Hand-over after the visit to a hire firm that rents welding cells to steel fabricators by the month.

They need a six-axis arc welding robot arm on its own pedestal, for CO2/MAG welding of steel frames. Every few weeks a cell moves to new operators, who run arms into fixtures and end stops. About 400 arms a year.

**What it must do**
- Reach 2,008 mm from the column axis to the wrist centre. Tables are 800 mm high, so the shoulder belongs 850 to 1,050 mm above the floor frame.
- Carry 4 kg, torch included, centred up to 250 mm from the wrist centre and 70 mm off the tool axis.
- Keep their programs' cycle times: 195, 200 and 200°/s on the main axes; 420, 420 and 600°/s at the wrist.
- Swing 300° about its foot, and turn the torch 360° without rewinding.
- Repeat within ±0.1 mm.
- Weld at 350 A, 60 % duty. Torch cables snag in fixtures and are their dearest repair.

**What it meets**
- Floor frame: four countersunk M16 on a 284 mm square.
- Their torch cable, 26 mm thick, and a 4 kg wire feeder that rides on the arm.
- Their cabinet: 200 V three-phase, 4,950 W of servo motors in all.
- Halls at 0 to 45 °C, with spatter and grinding dust.

**Life in a hire fleet**
- At most 380 kg with pedestal, feeder and torch; moved by crane.
- A full-speed run into the end of the main swing may cost a cheap part, never the structure or a drive.
- Positions survive 12 months unplugged, and zero can be checked on site without instruments.

**Money and works**
Works cost: €14,000 without cabinet and welding source. We are a machine shop with a partner foundry. We can't grind gear teeth, and tooling above €15,000 for any one piece won't pay.

## Design

**Two metres out, with strangers at the pendant**

The worst steady load is the arm stretched level. I allow 37 kg for the lower arm, 42 kg for elbow and feeder, 16 kg for the forearm, and 12 kg for wrist and payload; all are estimates to be weighed. About the shoulder that is (37 × 0.38 + 42 × 0.76 + 16 × 1.41 + 12 × 2.01) × 9.81 = 910 N m, with the torch pointing straight out. About the column the stretched arm, torch down, has some 140 kg m², so at 195°/s (3.4 rad/s) it holds 0.8 kJ. That energy is what an end stop must absorb.

**Keeping the torch cable out of the fixture**

A cable slung outside the forearm is cheap, but it snags. I run it through the arm instead: along the J4 axis in a sleeve of 44 mm bore, in an arch over the wrist, and into the torch's boot, which reaches down through a J6 shaft with a 50 mm bore. A forked wrist would carry J5 on both sides, but it would box in the 26 mm cable and widen the part that enters a fixture. A one-sided wrist leaves the cable open to the hand. Its tightest bend is estimated at 91 mm, 3.5 cable diameters.

If J4 crossed the J3 axis, the cable would run into J3's input gear. J4 therefore lies 220 mm above it. With a 185 mm shoulder offset, a 760 mm lower arm and 1,040 mm of forearm, the reach is 185 + 760 + √(220² + 1,040²) = 2,008 mm.

**What each joint needs and gets**

- **J1** lifts no weight, but cables must rise through its middle. A motor on the axis would force them outside, so it stands aside and drives a hollow cycloidal reducer through 23 and 77 teeth, 123 to 1 in all. Its peak of 2,100 N m gives 15 rad/s², so full speed takes 0.23 s.
- **J2** needs 910 N m. An 1,800 W motor gives 8.6 × 145 × 0.85 = 1,060 N m and 207°/s. The 1,500 W motor would give 887 N m, which is too little. The reducer is rated 1,078 N m.
- **J3** needs (16 × 0.65 + 12 × 1.25) × 9.81 = 250 N m and has 365 N m, at up to 248°/s.
- **J4 and J5** each hold about 22 N m: 10 from the payload and 12 from the wrist. Belts and hollow strain wave reducers give 50 and 30 N m, at up to 450 and 432°/s.
- **J6** needs 4 × 9.81 × 0.07 = 2.7 N m and has 6.5, at up to 720°/s.

J1 to J3 turn on the angular contact bearings of their reducers, and J4 and J5 on crossed rollers. Their moment ratings must be confirmed with the suppliers.

The hollow J4 unit costs power. Its drag of about 0.8 N m at 366 rad/s is 290 W at top speed, which is why a 600 W motor drives it.

J6's motor rides on the wrist. Shafts and bevel gears through J5 would take that weight off, but we can't grind the teeth, and each pair adds play.

**Play that reaches the wire**

At J6, 0.02 mm of play on a 50 mm pitch radius becomes 0.02 / 50 × 135.5 = 0.05 mm at the wire. The gearhead therefore slides in a slot, and a jack screw sets the mesh. At J1 the spur pair may have 0.2 mm: 0.2 / 77 / 36.75 × 2,008 = 0.14 mm at full reach. The turret's two spigot bores are held to H7, and to 0.04 mm in position, so that it gets no worse. Gears are cut from 42CrMo4 bought hardened and tempered, with the teeth hobbed last, so no quench warps them.

**Iron below the shoulder, aluminium beyond it**

Base and turret load no motor with their weight, so the base is cast iron and the turret ductile iron. The large castings beyond the shoulder are A356; iron with the same walls would weigh 2.6 times as much and overload J2. The lower arm is a hollow box of about 188 × 84 mm with 13 mm walls. At J2's 2,600 N m peak it bends at some 10 MPa, so stiffness rules.

At 400 a year, sand castings need only patterns and core boxes. Die-casting tools of this size break the tooling limit, and milling from solid breaks the cost aim. The price is in the foundry: thin walls don't feed thick bosses, so heavy places need risers, chills or coring. Most covers are flat laser-cut sheet, on foam where they close an electrical room. Only the motor cap and two rubber pieces get moulds.

**Stops that are cheaper than what they protect**

J1 ends on a 30 mm mild steel pin in a urethane sleeve. The sleeve takes a slow touch. At full speed the pin yields at 30³ / 6 × 225 = 1.01 kN m and absorbs the 0.8 kJ in some 45° of bending. The motor isn't in that sum: at its peak it adds 37 J per degree of swing. The turret's dog overlaps the pin by only 18 mm, so whether it rides over, and what the iron seat takes, must be worked out. A rigid stop would pass that blow to casting and reducer. J3 has a smaller pin, and J2 has two buffers. The J1 pin sits in a blind seat, so a bent one must be pulled out; the base needs a drive-out hole like J3's, which isn't in the model yet. J4 to J6 have only the controller's limits.

**Leads that twist, and 350 A beside them**

Seven cables rise through J1 in an acetal liner of 44 mm bore and fill 47 % of it, which leaves room to twist. At 0 °C the liner shrinks 0.1 mm more than its steel tube, which exceeds the 0.08 mm press fit, so a lip is trapped under the tube's flange.

Harness and welding cable loop round the shoulder and elbow outside. Loops inside would need much larger joints. The outer loop reaches about 510 mm to the side of the J1 axis, and the hire firm must still say whether its cells can leave that free. J6's leads cross J5 as flat ribbons wound like a clock spring, which takes the 270° without a hanging loop.

The welding cable has 80 mm², so it carries 4.4 A/mm². Laminate insulates torch and feeder from the arm. No steel sleeve may bridge the feeder's bushes, so its screws get only 3 N m.

**Building it, and sending it out again**

Motors, reducers, bearings, connectors, feeder and shock sensor are bought. Turret, J1 reducer and base are joined on a bench and set on the welded pedestal. The lower arm follows, then the elbow with both its reducers fitted, the forearm, and the wrist, whose J6 mesh is set on the bench. Cables go in before the covers close. The base bolts lie under an overhang and take a spanner.

On site a pin checks J1's zero, and a key laid in paired notches checks J2 to J6. The encoders' battery board has two inlets, so a fresh pack goes in before the old one comes out. The folded arm hangs from three M10 eyes, and all three stay on for good: a crew that had lost a loose one would sling the robot from two, and it would tip. The third eye stands about 30 mm below the J2 motor and more than 30 mm from the motor's cables. The motor overhangs it, so its sling must bend out past the motor's lower corner.

**Against the brief**

- Reach: met, 2,008 mm. Shoulder height: met, 945 mm.
- Payload: met by motor torque on estimated masses; J2 is closest, with 910 of 1,060 N m. Bearing moments: to be confirmed.
- Speeds: within motor speed on all six axes; J2 and J5 have 3 % to spare. Not shown under load: lifting the stretched arm at 200°/s takes J2 910 × 3.49 = 3.2 kW, so the 1,800 W motor's torque at that speed must be read from its curve.
- Swing and torch turn: met, 340° and 410°.
- Repeatability: to be tested; J1's spur pair is the weak spot, with 0.14 of the 0.2 mm band, and the reducers' lost motion must be added.
- 350 A at 60 %, and 0 to 45 °C with dust and spatter: to be tested.
- Torch cable: inside the arm as far as the wrist, then in an open arch that can still be caught; snagging, bending and twisting life to be tested, once the hire firm gives the cable's least bend radius.
- Floor frame: met, four countersunk M16 on a 284 mm square. Feeder: met, 4 kg on the elbow's bracket.
- Cabinet: met at exactly 4,950 W, with nothing in reserve.
- Mass: met, 339 kg, partly estimated. Crane: open. Each eye's load must be worked out against the 170 kg that DIN 580 allows an M10 at 45°, and the J2 motor needs a guard, or the third eye a clear place. A trial lift must then show that its sling doesn't harm the motor.
- Full-speed stop: to be tested.
- Storage: met by calculation with a fresh pack, 4 Ah / 0.3 mA = 18 months. Zero check: met.
- Cost and tooling: not costed; foundry and supplier quotes are needed before release. Sand castings, flat covers, catalogue drives and unground gears serve both aims.

design.py (build123d, millimetres) builds the pieces and their assembly, and ends with product, the parts list, where each made piece names the folder of its shop programs. Its other words: bodies: what moves as one, the first standing still; joins: how the copies of a body hold; joints: a tree, each at 0 in the pose drawn; couples: gears, screws, belts and cables; cables: drawn only; order: each copy with the way it comes from, and how far; show: about six seconds of the product at work; stands: false if it is held, hung or bolted down; mounted: what a wall, door or bench holds; yearly: how many are made in a year; spec: the ratings, loads, sizes and flows of such a product; drives: what moves each axis; tools: tool points with their payload; unit: two parts of one bought reducer or screw; tolerances: datums, sizes and fits that matter, by piece. Part 1 of 6:

FILE: design.py
"""Six-axis arc welding robot with a hollow wrist, 2,008 mm reach, on its pedestal."""
import functools
import math
from bisect import bisect
from collections import namedtuple
from itertools import accumulate

from build123d import *


# A place across an axis is given on the next two axes: X (y, z), Y (z, x), Z (x, y).
# An outline is a list of corners (u, v, radius), anticlockwise, joined by tangents; a negative radius is a hollow corner.
Cut = namedtuple("Cut", "name side outline top floor band lead", defaults=(None, 0))  # band: width of metal inside the outline
Holes = namedtuple("Holes", "name side level points d depth kind place sink", defaults=("drill", Location(), 0))
Frame = namedtuple("Frame", "size flange spigot pilot circle count screw shaft shaft_length plug_reach")
Screws = namedtuple("Screws", "side level points size length grip head", defaults=("ISO4762",))  # level: the tapped face
Stop = namedtuple("Stop", "d sunk proud sleeve")

PITCH = {3: 0.5, 4: 0.7, 5: 0.8, 6: 1, 8: 1.25, 10: 1.5, 12: 1.75, 16: 2}
FINE_PITCH = 1.5
CLEARANCE = {3: 3.4, 4: 4.5, 5: 5.5, 6: 6.6, 8: 9, 10: 11, 12: 13.5, 16: 18}
HEADS = {"ISO4762": {3: (5.5, 3, 2.5), 4: (7, 4, 3), 5: (8.5, 5, 4), 6: (10, 6, 5), 8: (13, 8, 6), 10: (16, 10, 8), 12: (18, 12, 10)},
         "ISO7380": {3: (5.7, 1.65, 2), 4: (7.6, 2.2, 2.5), 5: (9.5, 2.75, 3)}}
WASHERS = {5: (5.3, 10, 1), 6: (6.4, 12, 1.6), 10: (10.5, 20, 2), 12: (13, 24, 2.5), 16: (17, 30, 3)}  # ISO 7089, 300 HV
DRILL_ANGLE, LONG_DRILL_ANGLE = 140, 118
DRAFT = math.tan(math.radians(1.2))
MOULD_ANGLE = 1.1
MOULD_DRAFT = math.tan(math.radians(MOULD_ANGLE))
SHUT_OFF = math.tan(math.radians(3.5))  # lean of an edge where cavity and core meet
SPIGOT_PLAY, SLOT_PLAY, DOWEL_GRIP, BEARING_GRIP, PIN_GRIP, PLASTIC_GRIP = 0.06, 0.02, 0.02, 0.015, 0.035, 0.08
CLOSE_PLAY = 0.02  # spigots that set the centres of a spur pair, or line up two bearings
SOFT_GRIP = 0.03  # of the diameter: rubber plugs and sleeves
PLANES = {"X": Plane.YZ, "Y": Plane.ZX, "Z": Plane.XY}
CENTRE = (0, 0)


def polar(r, angle, at=CENTRE):
    return at[0] + r * math.cos(math.radians(angle)), at[1] + r * math.sin(math.radians(angle))


def circle_of(count, d, start=0, at=CENTRE):
    return [polar(d / 2, start + 360 * k / count, at) for k in range(count)]


def grid(us, vs):
    return [(u, v) for u in us for v in vs]


def disc(d, at=CENTRE):
    return [(*at, d / 2)]


def oblong(u0, u1, v0, v1, r):
    return [(u0 + r, v0 + r, r), (u1 - r, v0 + r, r), (u1 - r, v1 - r, r), (u0 + r, v1 - r, r)]


def grown(outline, by):
    return [(u, v, r + by) for u, v, r in outline]


def slot(at, d, travel, angle):
    return [(*polar(way * travel / 2, angle, at), d / 2) for way in (-1, 1)]


def sign(side):
    return -1 if side[0] == "-" else 1


def spot(axis, level, at=CENTRE):
    return PLANES[axis[-1]].from_local_coords((*at, level))


def on(side, level=0, at=CENTRE, turn=0):
    """The place on a face that looks to that side, with z pointing out of it."""
    plane = PLANES[side[-1]]
    return Plane(spot(side, level, at), plane.x_dir, plane.z_dir * sign(side)).location * Rot(0, 0, turn)


def tapped(name, s):
    return Holes(name, s.side, s.level, s.points, s.size, math.ceil(s.length - s.grip + 2 * PITCH[s.size]), "tap")


def reamed(name, side, level, points, d, depth):
    return Holes(name, side, level, points, d - DOWEL_GRIP, depth, "ream")


def passing(name, s):
    return Holes(name, s.side, s.level + sign(s.side) * s.grip, s.points, CLEARANCE[s.size], s.grip + 1)


def eased(holes):
    """Holes that stay open have their mouths countersunk."""
    return holes._replace(sink=holes.d + 2 * EDGE_BREAK)


# ---- Axes and pose
SHOULDER_HEIGHT, SHOULDER_OFFSET, LOWER_ARM, ELBOW_OFFSET, FOREARM, WRIST_LENGTH = 525, 185, 760, 220, 1040, 220
TOOL_AHEAD, TOOL_ASIDE, NECK_ANGLE = 310, 135.5, 45
POSE = {"J1": -90, "J2": 40, "J3": -31, "J4": 0, "J5": 0, "J6": 0}
# J1, J2 and J3 end on padded stops; J4 to J6 have the controller's limits only.
RANGE = {"J1": (-170, 170), "J2": (-155, 100), "J3": (-70, 190), "J4": (-155, 155), "J5": (-45, 225), "J6": (-205, 205)}
J2_AT, J3_AT, J4_AT, J5_AT = (SHOULDER_HEIGHT, -SHOULDER_OFFSET), (LOWER_ARM, 0), (0, ELBOW_OFFSET), (0, -FOREARM)
STOCK = 3  # left on cast faces for machining
EDGE_BREAK = 0.4  # on the cut edges that a hand meets
THIN, SHEET, PLATE, THICK_PLATE, SLAB = 1.9, 3.04, 4.76, 6.35, 19.05
GASKET, GASKET_GAP = 1.5, 1  # closed-cell foam under each cover of an electrical room: as cut, and as fitted
NOTCH_WIDTH, NOTCH_LENGTH = 6, 10  # J2 to J6 are at zero when one key lies in the notches of both links
NOTCH_FLOOR, J3_NOTCH_ANGLE = {"J2": 129, "J3": 106, "J4": 101, "J5": 50, "J6": 47}, 230

# ---- Gearing
RATIO = {"J1": 36.75, "J2": 145, "J3": 121, "J4": 50, "J5": 50, "J6": 30}
J1_MODULE, J1_PINION_TEETH, J1_GEAR_TEETH = 2, 23, 77
J6_MODULE, J6_PINION_TEETH, J6_GEAR_TEETH = 1, 60, 100
BACKLASH = {J1_MODULE: 0.07, J6_MODULE: 0.008}  # off the teeth of each gear; with its centres within 0.08, the J1 pair has 0.08 to 0.2
BELT_PITCH, BELT_WIDTH, BELT_BACK, CORD_HEIGHT, GROOVE_WIDTH, GROOVE_DEPTH, PULLEY_WIDTH = 5, 9, 1.6, 0.57, 3.2, 2.1, 11  # HTD 5M
WHEEL_WIDTH = 15  # the driven wheels have no flanges, so the belt needs room to track on them
J4_PULLEY_TEETH, J4_WHEEL_TEETH, J5_PULLEY_TEETH, J5_WHEEL_TEETH = 30, 48, 15, 25

# ---- Servo motors: frames 130, 60 and 40
BIG_FRAME, BIG_FLANGE, BIG_SPIGOT, BIG_CIRCLE, BIG_SHAFT, BIG_SHAFT_LENGTH, BIG_SHOULDER = 130, 14, 110, 145, 22, 55, 8
BIG_KEY, BIG_KEYWAY_TO = 8, 14.3  # DIN 6885
BIG_LENGTH = {"J1": 156, "J2": 210, "J3": 140}
BIG_PLUG_REACH, POWER_PLUG_BACK, ENCODER_PLUG_BACK = 80, 62, 18
MIDDLE, SMALL = Frame(60, 6, 50, 3, 70, 4, 5, 14, 30, 41), Frame(40, 5, 30, 2.5, 46, 2, 4, 8, 25, 27)
PULLEY_KEY, PULLEY_KEYWAY_TO = {"J4": 5, "J5": 4}, {"J4": 9.3, "J5": 7.3}  # DIN 6885
FRAME = {"J4": MIDDLE, "J5": MIDDLE._replace(shaft=11), "J6": SMALL}
J6_SHAFT_FLAT = 3.5
SMALL_LENGTH = {"J4": 160, "J5": 97, "J6": 102}
SMALL_PLUG_AT, PLUG_LENGTH, J6_PLUG_D, J6_PLUG_PITCH = {"J4": 130, "J5": 80, "J6": 50}, 20, 10, 12

# ---- Pedestal
FOOT_SIDE, ANCHOR_SQUARE, COLUMN_D, COLUMN_WALL, COLUMN_LENGTH = 344, 284, 273.05, 9.525, 386.5  # pipe NPS 10
FOOT_THICK, ANCHOR_HEAD = 15.88, 33.6  # ISO 10642 M16
TOP_THICK = 17.5  # faced after welding
PEDESTAL_HEIGHT = FOOT_THICK + COLUMN_LENGTH + TOP_THICK
ANCHORS = grid(*[(-ANCHOR_SQUARE / 2, ANCHOR_SQUARE / 2)] * 2)  # the cell's floor frame and its four countersunk screws are left off
VENT_D = 60

# ---- Base, from the middle of its mounting face
BASE_SIDE, BASE_PLATE, BASE_SQUARE, DRUM_R, DRUM_TOP, DRUM_WALL = 360, 28, 300, 178, 178, 13
BOX_HALF, BOX_BACK, BOX_TOP = 128, 322, 120
FLOOR_UNDER, J1_SEAT, J1_PILOT, FLOOR_BORE = 46, 68, 160, 56
BOX_LEAN, RATING_PLATE, RATING_PLATE_THICK = 2.4, oblong(231, 309, 71, 113, 2), 0.5
BOX_SIDE = Pos(-BOX_HALF, 0, -STOCK) * Rot(0, math.degrees(math.atan2(BOX_LEAN, BOX_TOP + 2 * STOCK)), 0)
BASE_OUTLINE = oblong(*[-BASE_SIDE / 2, BASE_SIDE / 2] * 2, 30)
BASE_BOLTS = Screws("+Z", 0, grid(*[(-BASE_SQUARE / 2, BASE_SQUARE / 2)] * 2), 16, 50, BASE_PLATE + WASHERS[16][2], "ISO4017")
PEDESTAL_DOWEL_D, PEDESTAL_DOWEL_IN, PEDESTAL_DOWEL_ANGLE = 12, 12, 35
PEDESTAL_DOWELS = circle_of(2, 380, PEDESTAL_DOWEL_ANGLE)
DATUM_FACE, DATUM_HEIGHT, DATUM_FROM, DATUM_TO = -183, 20, 80, 145
J1_CARRIER_SCREWS = Screws("-Z", J1_SEAT, circle_of(9, 124), 12, 40, J1_SEAT - FLOOR_UNDER)
J1_DOWEL_ANGLE = 20
J1_DOWEL = polar(62, J1_DOWEL_ANGLE)
DRAIN_ANGLE, DRAIN_R, DRAIN_D, DRAIN_LEVEL, DRAIN_O_RING, GREASE_THREAD, GREASE_WAY = -20, 73, 8, 56.5, (9, 1.8), 12, (10.3, 102)  # under the J1 reducer
DRAIN_AT, DRAIN_SEAT, DRAIN_PLACE = polar(DRAIN_R, DRAIN_ANGLE), J1_SEAT - 1.35, Rot(0, 0, DRAIN_ANGLE) * on("X", DRUM_R - 0.9, (0, DRAIN_LEVEL))
J1_ZERO_R, J1_ZERO_ANGLE, J1_ZERO_D, J1_ZERO_BOSS, J1_ZERO_LUG = 206, -30, 8, 150, 222  # J1 is at zero when a pin drops through the turret's lug into the base's boss
J1_ZERO_IN_TURRET, J1_ZERO_IN_BASE = polar(J1_ZERO_R, J1_ZERO_ANGLE), polar(J1_ZERO_R, J1_ZERO_ANGLE + 90)
PANEL_OUTLINE, PANEL_MOUTH = oblong(6, 114, -118, 118, 8), oblong(20, 100, -102, 102, 10)
PANEL_SCREWS = Screws("+Y", BOX_BACK, grid((13, 107), (-108, 0, 108)), 5, 12, GASKET_GAP + SHEET)
PANEL_FACE = BOX_BACK + PANEL_SCREWS.grip
SOCKETS = {"power": (48, -72), "encoder": (48, 72), "welding": (48, 0)}
SOCKET_THREAD, ENCODER_THREAD, SOCKET_IN, SOCKET_OUT = 36, 32, 12, 44  # M36 and M32 x 1.5: the power plug does not fit the encoder socket
POCKET_OUTLINE, POCKET_FLOOR = oblong(36, 110, 206, 302, 10), 90
BATTERY_LID_OUTLINE = grown(POCKET_OUTLINE, 11)
BATTERY_LID_SCREWS = Screws("+Z", BOX_TOP, grid((30, 116), (220, 288)), 4, 10, GASKET_GAP + THIN, "ISO7380")
BOARD_AT, BOARD_SIZE, BOARD_THICK, BOARD_HOLES, SPACER = (73, 233), (64, 40), 1.6, grid((-27, 27), (-15, 15)), 5
BOARD_PLUGS, BOARD_PLUG_ROW = {"battery": -14, "encoders": 0, "change-over": 14}, 13  # JST PH
BOARD_SCREWS = Screws("+Z", POCKET_FLOOR, [(BOARD_AT[0] + u, BOARD_AT[1] + v) for u, v in BOARD_HOLES], 3, 12, SPACER + BOARD_THICK)
BATTERY_AT, BATTERY_SIZE, LEAD_HOLE = (73, 286), (46, 26, 16), (73, 266)
BATTERY_SCREWS = Screws("+Z", POCKET_FLOOR, circle_of(2, 58, 0, BATTERY_AT), 3, 8, 2)
J1_STOP, J1_STOP_AT = Stop(30, 42, 58, 50), (0, 236)
EARTH_SCREWS, LUG_REACH = Screws("+Z", BOX_TOP, [(-100, 300)], 6, 12, 1.5), 28

# ---- J1 reducer and spur stage
J1_CASE_D, J1_SPIGOT, J1_FLANGE_UNDER, TURRET_UNDER, J1_CASE_TOP, J1_GEAR_UNDER, J1_GEAR_WIDTH = 250, 200, 98, 123, 135, 146, 16
J1_O_RING_AT = TURRET_UNDER + 6
J1_CASE_SCREWS = Screws("-Z", TURRET_UNDER, circle_of(15, 228, 16)[1:], 10, 40, TURRET_UNDER - J1_FLANGE_UNDER)  # none under the pinion
CENTRE_GEAR_BORE = 66
CENTRE_GEAR_SCREWS = Screws("+Z", J1_GEAR_UNDER, circle_of(6, 84), 5, 16, 10)
CABLE_TUBE_D, CABLE_TUBE_BORE, CABLE_TUBE_FLANGE, CABLE_TUBE_COLLAR, CABLE_TUBE_RECESS, CABLE_TUBE_LENGTH = 55, 49, 72, 3.9, 6, 126
LINER_BORE, LINER_COLLAR, LINER_LENGTH = 44.45, J1_SEAT - CABLE_TUBE_RECESS - FLOOR_UNDER, 144
LINER_LIP_D, LINER_LIP, LIP_RECESS_D, LIP_RECESS = 61, 1.5, 61.6, 1.8  # the liner's lip is shut in between the base and the cable tube's flange
J1_MOTOR_AT, J1_MOTOR_SEAT = (96, 28), 201
J1_MESH = math.degrees(math.atan2(J1_MOTOR_AT[1], J1_MOTOR_AT[0]))
J1_PINION_LENGTH, J1_PINION_WIDTH, J1_PINION_HUB = 48, 18, 38
FEED_RIB_D, FEED_RIB_AT = 40, polar(114, J1_MESH + 25)  # beside the pinion: the turret's flange is fed through it while freezing
GEAR_ROOM_TOP, TUBE_SEAL = 167, (CABLE_TUBE_D, 70, 8)

# ---- J2 and J3 reducers: y runs away from the motors
Reducer = namedtuple("Reducer", "case spigot body carrier room gallery")
J2_REDUCER, J3_REDUCER = Reducer(244, 200, 204, 170, 176, 218), Reducer(190, 156, 158, 130, 136, 194)
MOTOR_SEAT, CASE_SEAT, CASE_FLANGE, BOSS_FACE, ARM_FACE, CARRIER_FACE, HUB_FLOOR = -18, 70, 22, 108, 114, 120, 144
INPUT_SEAL = (40, 62, 8)
J2_CASE_SCREWS = Screws("+Y", CASE_SEAT, circle_of(16, 224, 0, J2_AT), 10, 40, CASE_FLANGE)
J3_CASE_SCREWS = Screws("+Y", CASE_SEAT, circle_of(16, 174), 8, 40, CASE_FLANGE)
J2_CARRIER_SCREWS = Screws("+Y", CARRIER_FACE, circle_of(12, 140), 12, 45, HUB_FLOOR - CARRIER_FACE + WASHERS[12][2])
J3_CARRIER_SCREWS = Screws("+Y", CARRIER_FACE, circle_of(12, 104, 0, J3_AT), 10, 40, HUB_FLOOR - CARRIER_FACE + WASHERS[10][2])
CARRIER_DOWEL_R = 32
J1_MOTOR_SCREWS = Screws("+Z", J1_MOTOR_SEAT, circle_of(4, BIG_CIRCLE, 45, J1_MOTOR_AT), 8, 25, BIG_FLANGE)
J2_MOTOR_SCREWS = Screws("-Y", MOTOR_SEAT, circle_of(4, BIG_CIRCLE, 45, J2_AT), 8, 30, BIG_FLANGE)
J3_MOTOR_SCREWS = Screws("-Y", MOTOR_SEAT, circle_of(4, BIG_CIRCLE, 45), 8, 30, BIG_FLANGE)

# ---- Turret, from the same origin as the base
SKIRT_R, SKIRT_UNDER, SKIRT_TOP, DOME_R, DOME_FOOT, DOME_TOP, TURRET_WALL, TURRET_FLOOR = 220, 182, 204, 190, 220, 290, 13, 195
NECK_SECTIONS = [(212, [(-62, -32, 116), (50, -30, 40), (20, 66, 38), (-108, 54, 52)]),
                 (290, [(-122, -8, 94), (0, -22, 40), (-30, 68, 36), (-162, 66, 40)]),
                 (390, [(-224, 20, 56), (-72, -2, 38), (-72, 70, 34), (-232, 74, 30)]),
                 (500, [(-299, 2, 26), (-100, 2, 24), (-100, 78, 24), (-286, 78, 24)])]
COLLAR_OUTLINE = [(*J2_AT, 116), (SHOULDER_HEIGHT - 40, 20, 116)]
TOWER_OUTLINE, TOWER_TOP, TOWER_MOUTH = oblong(-60, 180, -56, 110, 26), 360, oblong(2, 166, -42, 98, 12)
TURRET_LID_OUTLINE = oblong(-10, 178, -54, 109, 22)
TURRET_LID_SCREWS = Screws("+Z", TOWER_TOP, grid((18, 84, 150), (-48, 104)), 4, 10, GASKET_GAP + THIN, "ISO7380")
SIDE_BOX_OUTLINE, SIDE_BOX_FACE = oblong(200, 326, -96, 96, 24), 262
SIDE_BOX_MOUTH = grown(SIDE_BOX_OUTLINE, -14)
SIDE_COVER_SCREWS = Screws("+Y", SIDE_BOX_FACE, grid((207, 319), (-66, 0, 66)), 4, 10, GASKET_GAP + SHEET, "ISO7380")
HARNESS_Y, HARNESS_X, HARNESS_D, WELDING_X, WELDING_D = 221, -9, 29, 15, 18
HARNESS_BEND_R = 3.5 * HARNESS_D
# Harness and welding cable leave the side cover parallel to J2, so that their loop stands clear of the lower arm over its whole range
SOCKET_AT, WELDING_GLAND_AT = (263, -30), (263, 30)
SOCKET_PLACE, WELDING_GLAND = (on("Y", SIDE_BOX_FACE + SIDE_COVER_SCREWS.grip, at) for at in (SOCKET_AT, WELDING_GLAND_AT))
SOCKET_FLANGE, SOCKET_SCREWS = 47, Screws("+Z", 0, grid((-19, 19), (-19, 19)), 4, 8, 4)
GLANDS = {16: (16, -28), 20: (17, -1)}  # by thread: J2's encoder and power cables
# The robot is slung from three eyes, folded to J2 50 and J3 -70; the third stands under the J2 motor, and all three stay on.
EYES = [((140, -84), 316), ((-44, 228), 332)]
THIRD_EYE = (-134, -42), 384
INLET_PLACE = Rot(0, 0, 55) * Pos(201, 0, 224) * Rot(0, 59, 0)  # J1's grease inlet
DOME_BOSS = (132, -116), 288
TURRET_PAD_FACE, TURRET_PAD_AT = -232, (19, 292)
BUFFER_D, BUFFER_HEIGHT, BUFFER_Y, BUFFER_RADIUS, BUFFER_ASIDE, OVERTRAVEL = 40, 22, 160, 265, (-106, 125), 2

# ---- Lower arm, from J2, z toward J3. Rows: z, x from and to, y from and to, fullness, parting
ARM_PARTING, ARM_WALL, ARM_BACK = 140, 13, 206
ARM_ROWS = [(20, -116, 116, 119, 160, 4, ARM_PARTING), (110, -96, 108, 119, 188, 4.5, ARM_PARTING), (210, -85, 103, 118, 202, 5, ARM_PARTING),
            (380, -80, 102, 118, 202, 5, ARM_PARTING), (550, -76, 96, 118, 200, 5, ARM_PARTING), (650, -70, 90, 119, 180, 4, ARM_PARTING), (745, -88, 92, 119, 158, 4, ARM_PARTING)]
ARM_HUBS = [(CENTRE, 130, J2_REDUCER), (J3_AT, 108, J3_REDUCER)]
ARM_NOTCH_ANGLES = (270, J3_NOTCH_ANGLE)
ARM_WINDOWS = [slot((z, 0), 44, 40, 0) for z in (320, 440)]
ARM_PADS, ARM_BOSS, ARM_PAD_FACE = [(218, -14), (560, 12)], (541, -52), 115
FLANK_PADS = [(86, BUFFER_RADIUS, 44), (79, 531, 18)]  # how far forward, z, length: for the J2 buffer and for a cable clamp
J3_STOP_PAD = oblong(660, 700, 76, 96.5, 4)  # on the rear flank: the sleeve of the J3 stop meets it 1.5 degrees past the range
SHOULDER_STEP = oblong(112, 212, -14, 52, 6)
ARM_PAD, ARM_PAD_WALL = oblong(244, 516, -58, 58, 14), 14  # cored out from inside
DUCT_FROM, DUCT_TO, DUCT_HALF, DUCT_HEIGHT, DUCT_FLANGE, BEND_R = 250, 510, 38, 40, 56, 2
DUCT_SCREWS = Screws("+Y", ARM_BACK, grid((264, 380, 496), (-48, 48)), 4, 10, THIN, "ISO7380")
SADDLES = (264, 496)
SADDLE_SCREWS = Screws("+Y", ARM_BACK, grid(SADDLES, (-30.5, 30.5)), 4, 10, 1.5, "ISO7380")

# ---- Elbow housing, from J3, -x along the forearm
ELBOW_OUTLINE = [(210, -115, 10), (210, -45, 10), (140, -10, -25), (0, 0, 114), (30, -45, 80)]
BARREL_R, BARREL_FRONT, BARREL_BACK = 108, -162, -30
J4_CASE_D, J4_PILOT, J4_FACE, J4_SEAT, J4_WALL, J4_INPUT_END, J4_BORE = 190, 158, -167, -100, -86, -80, 52
J4_CASE_SCREWS = Screws("+X", J4_SEAT, circle_of(12, 140, 0, J4_AT), 6, 25, J4_WALL - J4_SEAT)
# The J4 reducer's screws are tightened while its input is turned, so that it centres on its rear bearing.
# It has no lip seals on its fast shaft: that runs in two bearings with non-contact seals, one in the housing and one in a cap, and a shim leaves it 0.1 of end play
J4_BEARING, J4_SHIM, J4_FRONT_BEARING_AT, J4_SHOULDERS = (70, 90, 10), (84, 89.8, 0.5), -155.5, (75, 83)
J4_CAP_D, J4_CAP_SPIGOT, J4_CAP_SEAL_AT, J4_O_RING_AT = 132, 112, 8.5, -128
J4_CAP_SCREWS = Screws("-X", J4_FACE, circle_of(4, 123, 45), 4, 10, 5)
J4_CAP_FRONT = J4_FACE - J4_CAP_SCREWS.grip
J4_CAP_LENGTH = J4_FRONT_BEARING_AT - J4_CAP_FRONT
J4_CAP_SEAT = J4_CAP_LENGTH - J4_BEARING[2] - J4_SHIM[2]
J4_WHEEL_LENGTH, J4_BELT_AT = 43, -44.5
J4_WHEEL_SCREWS = Screws("+X", J4_INPUT_END, circle_of(4, 62, 45, J4_AT), 4, 50, J4_WHEEL_LENGTH)
J4_MOTOR_AT = (61, 174)
J4_BELT_ANGLE = math.degrees(math.atan2(J4_MOTOR_AT[1] - ELBOW_OFFSET, J4_MOTOR_AT[0]))
REAR_OUTLINE, REAR_MOUTH = [(*J4_AT, 94), (*J4_MOTOR_AT, 40)], [(*J4_AT, 78), (*J4_MOTOR_AT, 30)]
REAR_FACE = BARREL_BACK + THICK_PLATE
REAR_SCREWS = Screws("+X", BARREL_BACK, [polar(85, a, J4_AT) for a in (30, 90, 150, 200, 250)], 5, 16, THICK_PLATE)
J4_MOTOR_SEAT, J4_TRAVEL, J4_SLACK = REAR_FACE + THICK_PLATE, 7, 2  # the slide goes 5.5 in and 1.5 out
J4_MOTOR_SCREWS = Screws("+X", J4_MOTOR_SEAT, circle_of(4, MIDDLE.circle, J4_BELT_ANGLE + 45, J4_MOTOR_AT), 5, 12, MIDDLE.flange)
SLIDE_SCREWS = Screws("+X", REAR_FACE, circle_of(2, 78, J4_BELT_ANGLE + 90, J4_MOTOR_AT), 5, 12, THICK_PLATE)
HATCH_ANGLES = [J4_BELT_ANGLE + angle for angle in (66, 150, 210, 294)]  # the belt is fitted, and its tension felt, through this opening
HATCH = [(*polar(52, angle, J4_AT), 10) for angle in HATCH_ANGLES]
HATCH_SCREWS = Screws("+X", REAR_FACE, [polar(70, angle, J4_AT) for angle in HATCH_ANGLES], 4, 8, SHEET, "ISO7380")
LIMITER = (4.3, 6, 4)  # a steel sleeve round each screw that clamps plastic
SLEEVE_D, SLEEVE_BORE, SLEEVE_FLANGE, SLEEVE_COLLAR, SLEEVE_LENGTH = 50, 44.45, 72, LIMITER[2], 168
SLEEVE_SCREWS = Screws("+X", REAR_FACE + SHEET, circle_of(3, 61, 30, J4_AT), 4, 10, SLEEVE_COLLAR, "ISO7380")
# The lower arm meets the J3 stop at both ends of the range. From full speed it stands within 11 degrees more; the plugs lie beyond that.
J3_STOP, J3_STOP_AT, J3_STOP_FACE = Stop(20, 38, 52, 40), (54, -130), BOSS_FACE - 1
# Both connectors are tightened and wired on a plate, which then closes the open side of the junction box
JUNCTION_SEAT, JUNCTION_FRONT, JUNCTION_BACK, JUNCTION_RIM, JUNCTION_WALL, HARNESS_AT, WELDING_AT = -126, -235, 29, 106, 5, (88, -174), (117, -209)
JUNCTION_PLATE_SCREWS = Screws("+Y", JUNCTION_RIM, [(144, -137), (83, -137), (88, JUNCTION_FRONT + 8), (144, JUNCTION_FRONT + 8)], 4, 12, GASKET_GAP + SHEET, "ISO7380")
JUNCTION_CORNERS = [(*at, 8) for at in JUNCTION_PLATE_SCREWS.points]
JUNCTION_PLATE = [*JUNCTION_CORNERS[:2], (*J3_STOP_AT, -21.5), (*HARNESS_AT, 31), *JUNCTION_CORNERS[2:]]
JUNCTION_MOUTH = [(141, -152, 6), (100, -150, 6), (*HARNESS_AT, 26), (*WELDING_AT, 21), (141, -212, 6)]
JUNCTION_ROOF = [(JUNCTION_BACK + 10, 40, 10), (130, 40, 10), (130, 166, 10), (JUNCTION_BACK + 10, 100, 10)]  # slopes under the forearm's root
JUNCTION_THROAT = [(44, 90, 9), (76, 90, 9), (90, 106, 9), (90, 126, 9), (44, 98, 9)]
JUNCTION_SCREWS = Screws("-X", JUNCTION_SEAT, [(22, 86), (100, 159)], 6, 20, 8)
JUNCTION_FOOT = [(*JUNCTION_SCREWS.points[0], 10), (97, 86, 10), (*JUNCTION_SCREWS.points[1], 8), (*J4_AT, -BARREL_R - 0.5), (39, 101, 10)]
JUNCTION_SOCKET, WELDING_ENTRY = (on("Y", JUNCTION_RIM + JUNCTION_PLATE_SCREWS.grip, at) for at in (HARNESS_AT, WELDING_AT))
WELDING_THREAD, WELDING_IN = 25, 30
HARNESS_SHELL, WELDING_SHELL, SHELL_LENGTH = Pos(0, 0, 22) * Rot(0, 0, 115) * Rot(0, 20, 0), Pos(0, 0, 22) * Rot(0, 0, 55) * Rot(0, 30, 0), 26  # the plugs' angled back-shells
PASSAGE_FRONT, PASSAGE_BACK = [(44, 94, 9), (90, 94, 9), (90, 126, 9), (44, 102, 9)], oblong(34, 98, 108, 133, 7)
GROMMET_AT, GROMMET_THICK = -43, 4
LANES = {"welding": (WELDING_D, 86.5, 121), "J3 power": (8, 70.5, 114.5), "J3 encoder": (5, 60, 114.5), "feeder": (8, 49, 114.5),
         "J4": (8, 70.5, 125.5), "J5": (8, 60.5, 125.5), "J6 power": (5, 52, 125.5), "J6 encoder": (5, 45, 125.5), "shock sensor": (3.5, 38.5, 125.5)}  # diameter, y, z in the grommet
SHELF = 118
BRACKET_SCREWS = Screws("+Z", SHELF, [(-2, 10), (38, 10)], 8, 20, THICK_PLATE)
BRACKET_FROM, BRACKET_STEP, BRACKET_TO, BRACKET_FAR, BRACKET_WAIST, BRACKET_NEAR, BRACKET_LIP, BRACKET_R = -14, 20, 135, 24, -6, -112, 76, 8
LIP_SCREWS = Screws("-Y", BRACKET_NEAR, [(83, 105), (97, 105)], 5, 6, 0, "ISO7380")  # for the conduit's holder
INSULATOR_OUTLINE, INSULATOR_THICK = oblong(44, 132, -96, -14, 6), 6
FEEDER_FOOT = SHELF + THICK_PLATE + INSULATOR_THICK
BUSH_HOLE, BUSH_FLANGE, BUSH_COLLAR, BUSH_SHANK, FEEDER_WASHER = 9, 20, 3, 9, (6.4, 17, 3)  # DIN 6340 washers; no steel may bridge these bushes
FEEDER_SCREWS = Screws("-Z", FEEDER_FOOT, grid((78, 120), (-72, -30)), 6, 30, FEEDER_WASHER[2] + BUSH_COLLAR + THICK_PLATE + INSULATOR_THICK)
FEEDER_OUTLET, FEEDER_INLET = 50, 225

# ---- Forearm, from the foot of the J4 axis
TUBE_R, TUBE_WALL, ROOT_R, ROOT_FLANGE, TUBE_END, TUBE_SPIGOT, LUG_THICK = 75, 7, 104, 18, -602, 138, 20
J4_OUTPUT_SCREWS = Screws("-X", J4_FACE, circle_of(8, 180, 22.5), 6, 30, ROOT_FLANGE)
TUBE_ROUND, TUBE_SQUARE, SQUARE_FROM = oblong(*[-TUBE_R, TUBE_R] * 2, TUBE_R - 0.5), oblong(*[-TUBE_R, TUBE_R] * 2, 30), -310
RING_LENGTH, TUBE_MOUTH_R = 9.9, 62
LUGS = circle_of(4, 166, 45)
LUG_OUTLINE = [(*at, 10) for at in LUGS]
TUBE_SCREWS = Screws("+X", TUBE_END, LUGS, 6, 35, LUG_THICK)
SMALL_DOWEL, SMALL_DOWEL_IN = 4, 6
J4_DOWEL, TUBE_DOWEL_ANGLE, J5_DOWEL_ANGLE = polar(90, 90), 52, 15
TUBE_DOWEL, J5_DOWEL = polar(78, TUBE_DOWEL_ANGLE), polar(21, J5_DOWEL_ANGLE)
TRUNK_ROWS = [(-880, 68, 92, -40, 40, (3, 3), 0), (-830, 52, 94, -58, 50, (2.6, 3), 0), (-790, 20, 96, -78, 58, (2.3, 3), 0), (-750, -30, 96, -99, 68, (2, 3.2), 0),
              (-715, -60, 92, -103, 74, (2, 3.2), 0), (-680, -74, 84, -98, 76, (2, 2.8), 0), (-645, -76, 77, -80, 76, (2, 2.2), 0), (-612, -76, 76, -76, 76, (2, 2), 0)]
MEMBER_OUTLINE = [(*J5_AT, 54), (40, -678, 30), (-76, -678, 30), (-76, -736, 30), (-130, -830, -60)]
MEMBER_IN, MEMBER_WEB, MEMBER_RIM, MEMBER_WALL = 63, 70, 104, 10
J5_CASE_D, J5_PILOT, J5_OUTPUT_D, J5_FACE, J5_SEAT, J5_WALL, J5_INPUT_D, J5_BORE = 90, 60, 70, 54, 80, 90, 25, 21
J5_CASE_SCREWS = Screws("-Y", J5_SEAT, circle_of(12, 81, 15, J5_AT), 3, 20, 11.5)
J5_MOTOR_AT, J5_MOTOR_SEAT, J5_BELT_AT = (-58, -710), 86, 98.5
J5_POCKET = oblong(*[middle + way * 32 for middle in J5_MOTOR_AT for way in (-1, 1)], 13)
J5_PLATE_SCREWS = Screws("+Y", J5_MOTOR_SEAT, [(-68, -751), (-36, -669)], 4, 12, PLATE, "ISO7380")
J5_MOTOR_SCREWS = Screws("-Y", J5_MOTOR_SEAT, circle_of(4, MIDDLE.circle, 45, J5_MOTOR_AT), 5, 10, MIDDLE.flange)
J5_PLATE_OUTLINE = [(*at, 7) for at in (J5_MOTOR_SCREWS.points[0], J5_PLATE_SCREWS.points[1], *J5_MOTOR_SCREWS.points[1:3], J5_PLATE_SCREWS.points[0], J5_MOTOR_SCREWS.points[3])]
CLIP_SCREWS, CLIP_REACH, CLIP_BORE = Screws("+Y", 79, grid((4,), (-785, -885)), 3, 8, 1.6, "ISO7380"), 12, 10
SADDLE_AT, SADDLE_R = (-110, J5_MOTOR_AT[1]), 92  # the wall over the J5 motor; the torch cable bends over it when the wrist is turned up
J5_LEAD_WAY, J5_LEAD_AT = oblong(-76, -49, -690, -661, 5), (-70, -667)  # beside the motor, for its plug and lead
LEAD_WAY_D, LEAD_WAY_AT, LEAD_WAY_LANES = 28, (-2, -690), {"J5": (-2, -685), "J6 power": (-9, -694), "J6 encoder": (5, -694)}  # into the belt room
BELT_PORT = (16, -955)
MOUTH_BEAD, MOUTH_BEAD_PATH = 14, [(-738, 34, 60), (-706, -4, 69), (-674, -34, 62), (-660, -56, 42), (-657, -68, 18), (-661, -72, -7), (-673, -68, -36), (-697, -57, -58), (-720, -42, -71), (-740, -24, -74), (-761, -4, -65), (-784, 22, -48), (-800, 48, -38), (-808, 78, -34)]
# The J6 leads cross J5 as a clock spring: their cores run as two flat ribbons, 290 long, from the wall of a cassette to the lead guard, which turns with the wrist.
# The spiral can take 1.5 to 3.4 turns; J5 uses 2 to 2.8
CASSETTE_D, CASSETTE_WALL, CASSETTE_LIP, CASSETTE_UNDER, CASSETTE_TOP, CASSETTE_TAIL, CASSETTE_SLOTS, CASSETTE_FEET = 70, 2, 48, 113.5, 126.5, 78, 17, (52, 70)
RIBBON_THICK, RIBBON_Y, RIBBON_OUTER, RIBBON_INNER, RIBBON_END = 1.1, 120, 31.5, 13, 900  # the last in degrees round J5
J5_BELT_ANGLE = math.degrees(math.atan2(J5_MOTOR_AT[1] - J5_AT[1], J5_MOTOR_AT[0]))
CASSETTE, CASSETTE_SCREWS = on("Y", 0, J5_AT, J5_BELT_ANGLE), Screws("+Y", MEMBER_RIM, [polar(r, J5_BELT_ANGLE, J5_AT) for r in CASSETTE_FEET], 4, 10, LIMITER[2], "ISO7380")
CASSETTE_RIB = [(*at, 6) for at in CASSETTE_SCREWS.points]  # inside the belt's loop
GUARD_D, GUARD_BORE, GUARD_FLANGE, GUARD_COLLAR, GUARD_LENGTH, GUARD_SLIT, GUARD_SLIT_DEPTH = 19.5, 16, 50, 2, 73, 7, 10
BELT_COVER_FLANGE, BELT_COVER_HEIGHT, BELT_COVER_WALL = 5, 27, 4
BELT_COVER_SCREWS = Screws("+Y", MEMBER_RIM, [(0, -1089), (49.5, -1030), (57, -860), (64.5, -690), (-24, -653), (-101, -707), (-63, -850), (-50, -1030)], 4, 12, GASKET_GAP + BELT_COVER_FLANGE)

# ---- Wrist, from the wrist centre, -z toward the torch
CHEEK_OUTLINE, CHEEK_IN, CHEEK_OUT = [(0, 0, 54), (-140, 32, 10), (-140, -32, 10)], 30, 60
CHEEK_POCKET, WRIST_COVER_OUTLINE, CHEEK_FLOOR = [(0, 0, 38), (-80, 0, 28)], [(0, 0, 51), (-80, 0, 40)], 44
J5_OUTPUT_SCREWS = Screws("-Y", J5_FACE, circle_of(12, 58), 4, 20, J5_FACE - CHEEK_FLOOR)
WRIST_COVER_SCREWS = Screws("-Y", CHEEK_IN, [(45, 0), (-25, 42), (-25, -42), (-96, 30), (-96, -30)], 3, 10, GASKET_GAP + THIN, "ISO7380")
J6_MOTOR_AT = (J6_MODULE * (J6_PINION_TEETH + J6_GEAR_TEETH) / 2, 0)
GEARCASE_OUTLINE, GEARCASE_TOP, GEARCASE_CEILING, GEARCASE_UNDER, GEAR_COVER_THICK = [(0, 0, 62), (*J6_MOTOR_AT, 42)], -138, -161, -176, 19
GEAR_COVER_SCREWS = Screws("-Z", GEARCASE_UNDER, [polar(60, 135), polar(60, 225), (38, 52), (38, -52), (120, 0)], 4, 30, GEAR_COVER_THICK)
GEARCASE_LUG, GEARCASE_LUG_TOP, LUG_BLEND = 12, -157, 10
GEAR_COVER_DOWELS = grid((52,), (36, -36))
FACE_CORD, FACE_GROOVE = 1.8, (2.5, 1.35)  # ISO 3601: an O-ring between two faces, and the width and depth of its groove
GEAR_ROOM_SEAL, GEARHEAD_O_RING = grown(GEARCASE_OUTLINE, -7), (42.5, FACE_CORD)  # the gear room is sealed at its cover and under the gearhead
UPPER_BEARING, UPPER_BEARING_AT, LOWER_BEARING, LOWER_BEARING_AT, FLANGE_SEAL = (60, 78, 10), -160, (70, 90, 10), -186, (70, 85, 7)
SHIM = (72, 77.8, 0.5)  # chosen at assembly to preload both bearings by 0.05
SHIM_SEAT = UPPER_BEARING_AT + UPPER_BEARING[2] + SHIM[2]
UPPER_JOURNAL, LOWER_JOURNAL = UPPER_BEARING[0] + BEARING_GRIP, LOWER_BEARING[0] + BEARING_GRIP
HOLLOW_BORE, SHAFT_TOP, SHAFT_END, J6_GEAR_UNDER, J6_GEAR_WIDTH = 50, -149, -200, -173, 10
GEARHEAD_D, GEARHEAD_PILOT, GEARHEAD_SEAT, GEARHEAD_LENGTH, GEARHEAD_SHAFT, GEARHEAD_KEY, GEARHEAD_KEYWAY_TO = 64, 40, -148, 32, 12, 4, 7.8
GEARHEAD_RECESS, GEARHEAD_SEAL_SEAT, J6_MOTOR_SEAT, J6_MOTOR_TURN = GEARHEAD_D + 1, 46.5, GEARHEAD_SEAT + GEARHEAD_LENGTH, 135
GEARHEAD_SCREWS = Screws("+Z", GEARHEAD_SEAT, circle_of(4, 55, 45, J6_MOTOR_AT), 4, 40, GEARHEAD_LENGTH)
# The gearhead slides in its slot: a jack screw sets the pinion into mesh, to under 0.02 of play, before the four screws are tightened.
MESH_TRAVEL, MESH_SCREW_AT = 0.4, (0, GEARHEAD_SEAT + 5)
J6_MOTOR_SCREWS = Screws("+Z", J6_MOTOR_SEAT, circle_of(2, SMALL.circle, 90, J6_MOTOR_AT), 4, 10, SMALL.flange)
CAP_D, CAP_WALL, CAP_HEIGHT, CAP_EARS, CAP_EAR_ANGLE, CAP_LEAD_AT, CAP_SLOT = 76, 3, 129, 90, 70, 72, 9
J6_PLUG_Z, J6_LEAD_D = GEARCASE_TOP + CAP_LEAD_AT, LANES["J6 power"][0]
LEAD_NOTCH, NOTCH_DEPTH, CHEEK_LEAD_Y, CHEEK_GROMMET_AT = 22, 12, 37, 32
GROMMET_LIP, GROMMET_LAP, GROMMET_NOSE, GROMMET_REACH = 1.2, 2.5, 8, 45  # the cap slides down into the lips of a grommet, whose nose covers the leads as far as the cheek
J6_CAP_SCREWS = Screws("+Z", GEARCASE_TOP, circle_of(2, CAP_EARS, CAP_EAR_ANGLE, J6_MOTOR_AT), 4, 10, LIMITER[2], "ISO7380")
GUIDE_HEIGHT = 28
GUIDE_SCREWS = Screws("+Z", GEARCASE_TOP, [(-44, 14), (30, -36)], 4, 10, LIMITER[2], "ISO7380")

# ---- Flange and torch
FLANGE_D, FLANGE_THICK, TORCH_INSULATOR, MOUNT_THICK, MOUNT_BORE, BOOT_D, BOOT_TOP = 100, 23, 4, 14, 46, 44, -62
FLANGE_SCREWS = Screws("-Z", SHAFT_END, circle_of(6, 61, 30), 4, 20, 13)
MOUNT_SCREWS = Screws("-Z", -WRIST_LENGTH, circle_of(6, 84), 6, 20, 9.6)
FLANGE_PIN, SHAFT_DOWEL, MOUNT_SPIGOT, SCREW_CAP = polar(42, 90), polar(30.5, 0), TORCH_INSULATOR + 5, (12.5, 2.4)
SENSOR_FACE = -WRIST_LENGTH - TORCH_INSULATOR - MOUNT_THICK
MOUNT_SEAT = MOUNT_THICK + TORCH_INSULATOR + WASHERS[6][2] - MOUNT_SCREWS.grip
SENSOR_SCREWS = Screws("+Z", SENSOR_FACE, circle_of(4, 62, 45), 5, 16, 8)
SENSOR_SEAT = SENSOR_SCREWS.grip - WASHERS[5][2]
MOUNT_LIMITER, SENSOR_LIMITER, GLUE_GAP = (6.4, 9, MOUNT_SCREWS.grip - WASHERS[6][2]), (5.3, 8, SENSOR_SEAT), 0.1
SENSOR_NOSE, NOSE_R, NECK_START = -332, 17, -318
# The neck's shank is clamped all round for the current, clocked by a pin in a keyway and sealed by an O-ring. Sizes from its lower end
SHANK_D, SHANK_BODY, SHANK_LENGTH, SHANK_NOSE, SHANK_BORE, SHANK_KEY_AT, SHANK_KEY_IN, SHANK_SEAL_AT = 22, 26, 36, 18, 6, 20.5, 5, 31
CLAMP_SCREWS, CLAMP_SLIT = Screws("+Y", -0.75, [(-75, 16)], 5, 20, 7.75), 1.5  # from the sensor's face
NECK_D, NECK_WALL, NECK_BEND_R, NECK_TAIL, NECK_SLEEVE = 15.875, 3, 100, 84, 0.5
NECK_CORNER = -WRIST_LENGTH - TOOL_AHEAD + TOOL_ASIDE / math.tan(math.radians(NECK_ANGLE))
TIP_SPIGOT, TIP_COLLAR, TIP_THREAD, TIP_THREAD_END, TIP_BODY_LENGTH, CONTACT_TIP = 12, 8, 14, 22, 54, 38  # M14 x 1, and M6 for the tip
# The gas leaves the tip body by six ports into a ceramic diffuser, and that by eight; a rib in the nozzle holds the diffuser's collar
GAS_WAY, GAS_PORT, TIP_PORTS, TIP_PORTS_AT, DIFFUSER_PORTS, DIFFUSER_PORTS_AT = 6.5, 2, 6, 38, 8, 43
DIFFUSER_D, DIFFUSER_COLLAR, DIFFUSER_LENGTH, NOZZLE_BORE, NOZZLE_THREAD, NOZZLE_START, DIFFUSER_SEAT = 15, 3, 14, 17, 18, 24, 34  # M18 x 1
TORCH_CABLE_D, KINK_SLEEVE_D, KINK_SLEEVE_LENGTH = 26, 31, 56
TORCH_CABLE_END = -80  # at the foot of a bell mouth in the boot: so far from J5, the cable bends on 3.5 diameters or more at both ends of the range
WIRE_WAY = 8  # for wire and gas
O_RING_CORD, O_RING_GROOVE = 2.65, (3.6, 2.1)  # ISO 3601: width and depth
O_RINGS = {"Drain": DRAIN_O_RING, "Gearhead": GEARHEAD_O_RING, **{name: (spigot - 5, O_RING_CORD) for name, spigot in (
    ("J1 case", J1_SPIGOT), ("J2 case", J2_REDUCER.spigot), ("J3 case", J3_REDUCER.spigot), ("J4 case", J4_PILOT), ("J4 cap", J4_CAP_SPIGOT),
    ("Motor", BIG_SPIGOT), ("Cable tube", CABLE_TUBE_FLANGE - 2), ("Neck", SHANK_NOSE))}}


# ---- Flowing bodies
def section(x, y0, y1, z0, z1, n, mid, slope):
    """The outline across X at x: y0 to y1 wide at height mid, z0 to z1 high. n: 2 an ellipse, 3 full, 6 nearly square; (above, below) if they differ. Both halves lean in from mid by slope, the draft."""
    y, half, edges = (y0 + y1) / 2, (y1 - y0) / 2, []
    for high, power in zip((z1 - mid, z0 - mid), n if isinstance(n, tuple) else (n, n)):
        lean = min(slope * abs(high), 0.6 * half)
        turns = [k * math.pi / 400 for k in range(401)]
        rise = [abs(math.sin(t)) ** (2 / power) if 0 < k < 400 else 0 for k, t in enumerate(turns)]
        fine = [Vector(x, y + (half - lean * r) * math.copysign(abs(math.cos(t)) ** (2 / power), math.cos(t)), mid + high * r) for t, r in zip(turns, rise)]
        run = [0, *accumulate((b - a).length for a, b in zip(fine, fine[1:]))]
        spots = [(bisect(run, s := run[-1] * k / 12) - 1, s) for k in range(1, 12)]
        points = [fine[0], *(fine[i] + (fine[i + 1] - fine[i]) * ((s - run[i]) / (run[i + 1] - run[i])) for i, s in spots), fine[-1]]
        ways = [Vector(0, -lean, way * high).normalized() * (run[-1] / 12) for way in (1, -1)]
        edges.append(Edge.make_spline(points, ways, parameters=list(range(13)), scale=False))
    return Wire(edges)

def even(rows):
    """Rows at even steps, on curves that pass through the given ones and never overshoot them: a loft through uneven sections bulges."""
    flat = [(*r[:5], *(r[5] if isinstance(r[5], tuple) else (r[5], r[5])), r[6]) for r in rows]
    steps = [math.hypot(b[0] - a[0], max(abs(v - u) for u, v in zip(a[1:5], b[1:5]))) for a, b in zip(flat, flat[1:])]
    rates = [[(v - u) / h for u, v in zip(a, b)] for a, b, h in zip(flat, flat[1:], steps)]
    slopes = [rates[0], *([2 * p * q / (p + q) if p * q > 0 else 0 for p, q in zip(a, b)] for a, b in zip(rates, rates[1:])), rates[-1]]
    out, count = [], 16
    for i in range(count):
        s, k = i * sum(steps) / (count - 1), 0
        while k < len(steps) - 1 and s > steps[k]:
            s, k = s - steps[k], k + 1
        t, h = s / steps[k], steps[k]
        r = [(1 + 2 * t) * (1 - t) ** 2 * a + t * (1 - t) ** 2 * h * p + t * t * (3 - 2 * t) * b + t * t * (t - 1) * h * q for a, b, p, q in zip(flat[k], flat[k + 1], slopes[k], slopes[k + 1])]
        out.append((*r[:5], (r[5], r[6]), r[7]))
    return out


def flowing(rows, at=Plane.XY):
    """A smooth solid along X through rows (x, y0, y1, z0, z1, fullness, parting)."""
    return Solid.make_loft([at * section(*row, 1.5 * DRAFT) for row in even(rows)])


# ---- Features: each adds to, or cuts from, the piece that is being built
def tangents(outline):
    """The straight from each corner of an outline to the next."""
    lines = []
    for (u0, v0, r0), (u1, v1, r1) in zip(outline, outline[1:] + outline[:1]):
        normal = math.degrees(math.atan2(v1 - v0, u1 - u0) - math.acos((r0 - r1) / math.hypot(u1 - u0, v1 - v0)))
        lines.append((polar(r0, normal, (u0, v0)), polar(r1, normal, (u1, v1)), normal))
    return lines


def figure(outline):
    with BuildSketch(mode=Mode.PRIVATE) as sketch:
        if len(outline) == 1:
            with Locations(outline[0][:2]):
                Circle(outline[0][2])
        else:
            lines = tangents(outline)
            with BuildLine():
                for (start, end, normal), following in zip(lines, lines[1:] + lines[:1]):
                    Line(start, end)
                    if math.dist(end, following[0]) > 1e-6:
                        TangentArc(end, following[0], tangent=polar(1, normal + 90))
            make_face()
    return sketch.face()


def slab(axis, outline, start, end, mode=Mode.ADD):
    face = figure(outline) if isinstance(outline, list) else outline
    extrude(PLANES[axis[-1]].offset(min(start, end)) * face, abs(end - start), PLANES[axis[-1]].z_dir, mode=mode)


def rod(axis, d, start, end, at=CENTRE, mode=Mode.ADD):
    slab(axis, disc(d, at), start, end, mode)


def tapered(axis, outline, levels, mode=Mode.ADD):
    """An outline that is grown by so much at each level: draft, and bevelled edges."""
    loft([PLANES[axis].offset(level) * figure(grown(outline, by)) for level, by in levels], ruled=True, mode=mode)


def revolved(profile):
    """A solid about z from points (radius, z) or (radius, z, fillet)."""
    with BuildPart(mode=Mode.PRIVATE) as part:
        with BuildSketch(Plane.XZ) as sketch:
            Polygon(*[p[:2] for p in profile], align=None)
            for r, z, radius in (p for p in profile if len(p) == 3):
                fillet(sketch.vertices().sort_by_distance((r, z, 0))[0], radius)
        revolve(axis=Axis.Z)
    return part.part


def turned(profile, place=Location(), mode=Mode.ADD):
    add(revolved(profile).moved(place), mode=mode)


def wall(outside, inside):
    """The section of a turned piece from its two contours (diameter, z), both with z rising."""
    return [(d / 2, z) for d, z in outside + inside[::-1]]


def barrel(d, start, end, edge=0.5):
    """A contour with both ends chamfered; a negative edge for a bore."""
    return [(d - 2 * edge, start), (d, start + abs(edge)), (d, end - abs(edge)), (d - 2 * edge, end)]


def drill_angle(kind):
    return {"flat": 180, "long": LONG_DRILL_ANGLE}.get(kind, DRILL_ANGLE)


def drill_point(d, kind="drill"):
    return d / 2 * math.tan(math.radians(90 - drill_angle(kind) / 2))


def thread_pitch(holes):
    return FINE_PITCH if holes.kind == "fine" else PITCH[holes.d]


def pilot(holes):
    """Diameter and depth of the drilled hole."""
    if holes.kind in ("tap", "fine"):
        return round(holes.d - thread_pitch(holes) + 0.01, 1), holes.depth + 2 * thread_pitch(holes)
    return (round(holes.d - 0.2, 1), holes.depth + 1.5) if holes.kind == "ream" else (holes.d, holes.depth)


def drilled(*patterns):
    for holes in patterns:
        d, depth = pilot(holes)
        step = [(holes.d / 2, -holes.depth), (d / 2, -holes.depth)] if d != holes.d else []
        mouth = [(holes.sink / 2, 0), (holes.d / 2, (holes.d - holes.sink) / 2)] if holes.sink else [(holes.d / 2, 0)]
        tool = revolved([(0, 0), *mouth, *step, (d / 2, -depth), (0, -depth - drill_point(d, holes.kind))])
        add([tool.moved(holes.place * on(holes.side, holes.level, at)) for at in holes.points], mode=Mode.SUBTRACT)


def machined(cuts):
    for cut in cuts:
        slab(cut.side, cut.outline, cut.top, cut.floor, Mode.SUBTRACT)
        if cut.lead:
            u, v, r = cut.outline[0]
            turned([(0, 0), (r + cut.lead, 0), (r - 1, -cut.lead - 1), (0, -cut.lead - 1)], on(cut.side, cut.top, (u, v)), Mode.SUBTRACT)


def about(screws, at, side, level):
    """The same screw pattern, seen from a piece that has its own origin at that place."""
    return screws._replace(side=side, level=level, points=[(u - at[0], v - at[1]) for u, v in screws.points])


def gear_figure(module, teeth):
    """Involute teeth of 20 degrees, the first on +x."""
    pitch_r, pressure = module * teeth / 2, math.radians(20)
    base, root, tip = pitch_r * math.cos(pressure), pitch_r - 1.25 * module, pitch_r + 0.99 * module
    involute = lambda a: math.tan(a) - a
    half = lambda r: math.degrees((math.pi / 2 - BACKLASH[module] / module) / teeth + involute(pressure) - involute(math.acos(min(base / r, 1))))
    radii = [max(root, base), pitch_r, tip]
    with BuildSketch(mode=Mode.PRIVATE) as sketch:
        edges = []
        for k in range(teeth):
            rise, fall = ([polar(r, 360 * k / teeth + way * half(r)) for r in [root, *radii]] for way in (-1, 1))
            edges += [Edge.make_three_point_arc(*rise[1:]), Edge.make_line(rise[-1], fall[-1]), Edge.make_three_point_arc(*fall[1:]),
                      Edge.make_line(fall[0], polar(root, 360 * (k + 1) / teeth - half(root)))]
            edges += [Edge.make_line(*flank[:2]) for flank in (rise, fall) if base > root]
        add(Face(Wire(edges)))
    return sketch.face()


def pulley_d(teeth):
    return round(teeth * BELT_PITCH / math.pi - 2 * CORD_HEIGHT, 2)


def grooved(teeth, start, end):
    with BuildSketch(mode=Mode.PRIVATE) as sketch:
        with PolarLocations(pulley_d(teeth) / 2 - GROOVE_DEPTH + GROOVE_WIDTH, teeth):
            SlotOverall(2 * GROOVE_WIDTH, GROOVE_WIDTH)
    slab("Z", sketch.sketch, start, end, Mode.SUBTRACT)


def keyway(width, reach, start, end, mode=Mode.SUBTRACT):
    slab("Z", oblong(0, reach, -width / 2, width / 2, 0), start, end, mode)


def screw_holes(screws):
    return [disc(CLEARANCE[screws.size], at) for at in screws.points]


def notch(side, level, axis, angle, at=CENTRE, depth=NOTCH_LENGTH):
    """The zero notch of an axis, open to the rim."""
    return Cut("zero notch", side, slot(polar(NOTCH_FLOOR[axis] + NOTCH_WIDTH / 2 + 7, angle, at), NOTCH_WIDTH, 14, angle), level, level - sign(side) * depth)


def dowel_slot(side, level, at, angle, d=SMALL_DOWEL):
    """A dowel beside a spigot only clocks the piece, so its hole is long toward the spigot."""
    return Cut("dowel slot", side, slot(at, d + SLOT_PLAY, 1, angle), level, level - sign(side) * (1.5 * d + 1))


def grease_way(name, place):
    return [Holes(name, "+Z", 0, [CENTRE], GREASE_THREAD, 16, "tap", place), Holes(name, "+Z", 0, [CENTRE], *GREASE_WAY, "long", place)]


# ---- Base
BASE_CUTS = [
    Cut("mounting face", "-Z", oblong(-181, 181, -215, BOX_BACK + 40, 32), -STOCK, 0),
    Cut("seat of the carrier screws", "-Z", disc(150), FLOOR_UNDER - STOCK, FLOOR_UNDER, 55),
    Cut("top of the connector box", "+Z", oblong(-150, 150, 190, BOX_BACK + 30, 32), BOX_TOP + STOCK, BOX_TOP),
    Cut("rim of the reducer seat", "+Z", disc(190), J1_SEAT + 4 + STOCK, J1_SEAT + 4, 75),
    Cut("reducer seat", "+Z", disc(J1_PILOT), J1_SEAT + 4, J1_SEAT, 60, 0.5),
    Cut("recess for the cable tube", "+Z", disc(CABLE_TUBE_FLANGE), J1_SEAT, J1_SEAT - CABLE_TUBE_RECESS, 16),
    Cut("floor bore", "+Z", disc(FLOOR_BORE), J1_SEAT - CABLE_TUBE_RECESS, FLOOR_UNDER - 1, 6),
    Cut("seat of the drain's O-ring", "+Z", disc(12.8, DRAIN_AT), J1_SEAT, DRAIN_SEAT),
    Cut("stop pin seat", "+Z", disc(J1_STOP.d, J1_STOP_AT), BOX_TOP, BOX_TOP - J1_STOP.sunk, None, 1),
    Cut("datum pads", "-Z", oblong(DATUM_FACE - 22, DATUM_FACE, -DATUM_TO - 12, DATUM_TO + 12, 10), -STOCK, DATUM_HEIGHT + 1),
    Cut("under the datum pads", "-Z", oblong(DATUM_FACE - 12, DATUM_FACE + 10, -DATUM_TO - 12, DATUM_TO + 12, 10), -STOCK, 0),
    Cut("dowel slot", "-Z", slot(PEDESTAL_DOWELS[1], PEDESTAL_DOWEL_D + SLOT_PLAY, 2, PEDESTAL_DOWEL_ANGLE), 0, PEDESTAL_DOWEL_IN + 2),
    Cut("battery pocket", "+Z", POCKET_OUTLINE, BOX_TOP, POCKET_FLOOR),
    Cut("connector face", "+Y", oblong(-20, 140, -150, 150, 32), BOX_BACK + STOCK + 1, BOX_BACK)]
BASE_HOLES = [
    passing("carrier screws", J1_CARRIER_SCREWS), tapped("connector plate", PANEL_SCREWS), tapped("battery lid", BATTERY_LID_SCREWS),
    Holes("pedestal dowel", "-Z", 0, PEDESTAL_DOWELS[:1], PEDESTAL_DOWEL_D + SLOT_PLAY, PEDESTAL_DOWEL_IN + 2, "ream"), Holes("bolt seats", "+Z", BASE_PLATE + STOCK, BASE_BOLTS.points, 36, STOCK, "flat"),
    Holes("zero pin", "+Z", J1_ZERO_BOSS, [J1_ZERO_IN_BASE], J1_ZERO_D, 16, "ream")]
BASE_JIG_HOLES = [
    Holes("mounting bolts", "+Z", BASE_PLATE, BASE_BOLTS.points, CLEARANCE[16], BASE_PLATE + 1),
    Holes("dowel", "-Z", FLOOR_UNDER, [J1_DOWEL], 8 - DOWEL_GRIP, J1_CARRIER_SCREWS.grip + 1, "ream"),
    tapped("earth", EARTH_SCREWS), tapped("board", BOARD_SCREWS), tapped("battery", BATTERY_SCREWS), Holes("battery lead", "+Z", POCKET_FLOOR, [LEAD_HOLE], 12, 16),
    Holes("cable clamp", "-X", 1 - BOX_HALF, [(210, 71), (210, 83)], 5, 9, "tap"),
    *grease_way("drain", DRAIN_PLACE), Holes("drain", "+Z", DRAIN_SEAT, [DRAIN_AT], DRAIN_D, DRAIN_SEAT - DRAIN_LEVEL, "long")]


@functools.cache
def base_form():
    with BuildPart() as part:
        tapered("Z", BASE_OUTLINE, [(-STOCK, 0), (BASE_PLATE - 3, -0.7), (BASE_PLATE + 2, -4)])
        turned([(0, 0), (DRUM_R, 0), (DRUM_R - 3.5, DRUM_TOP, 3), (0, DRUM_TOP)])
        tapered("Z", oblong(-BOX_HALF, BOX_HALF, 60, BOX_BACK + STOCK + 1, 10), [(-STOCK, 0), (BOX_TOP + STOCK, -BOX_LEAN)])
        for start in (-DATUM_TO, DATUM_FROM):
            pad = oblong(DATUM_FACE, -165, start, start + DATUM_TO - DATUM_FROM, 7)  # its flanks slope, so that milling leaves blunt edges
            tapered("Z", grown(pad, STOCK), [(-STOCK, 0), (DATUM_HEIGHT - STOCK, -0.5), (DATUM_HEIGHT + 4, -7.5)])
        tapered("Z", disc(20, J1_ZERO_IN_BASE), [(BOX_TOP, 1), (J1_ZERO_BOSS, 0)])
        tapered("Z", POCKET_OUTLINE, [(POCKET_FLOOR + STOCK, -STOCK - 1), (BOX_TOP + STOCK + 1, -STOCK)], Mode.SUBTRACT)
    return part.part
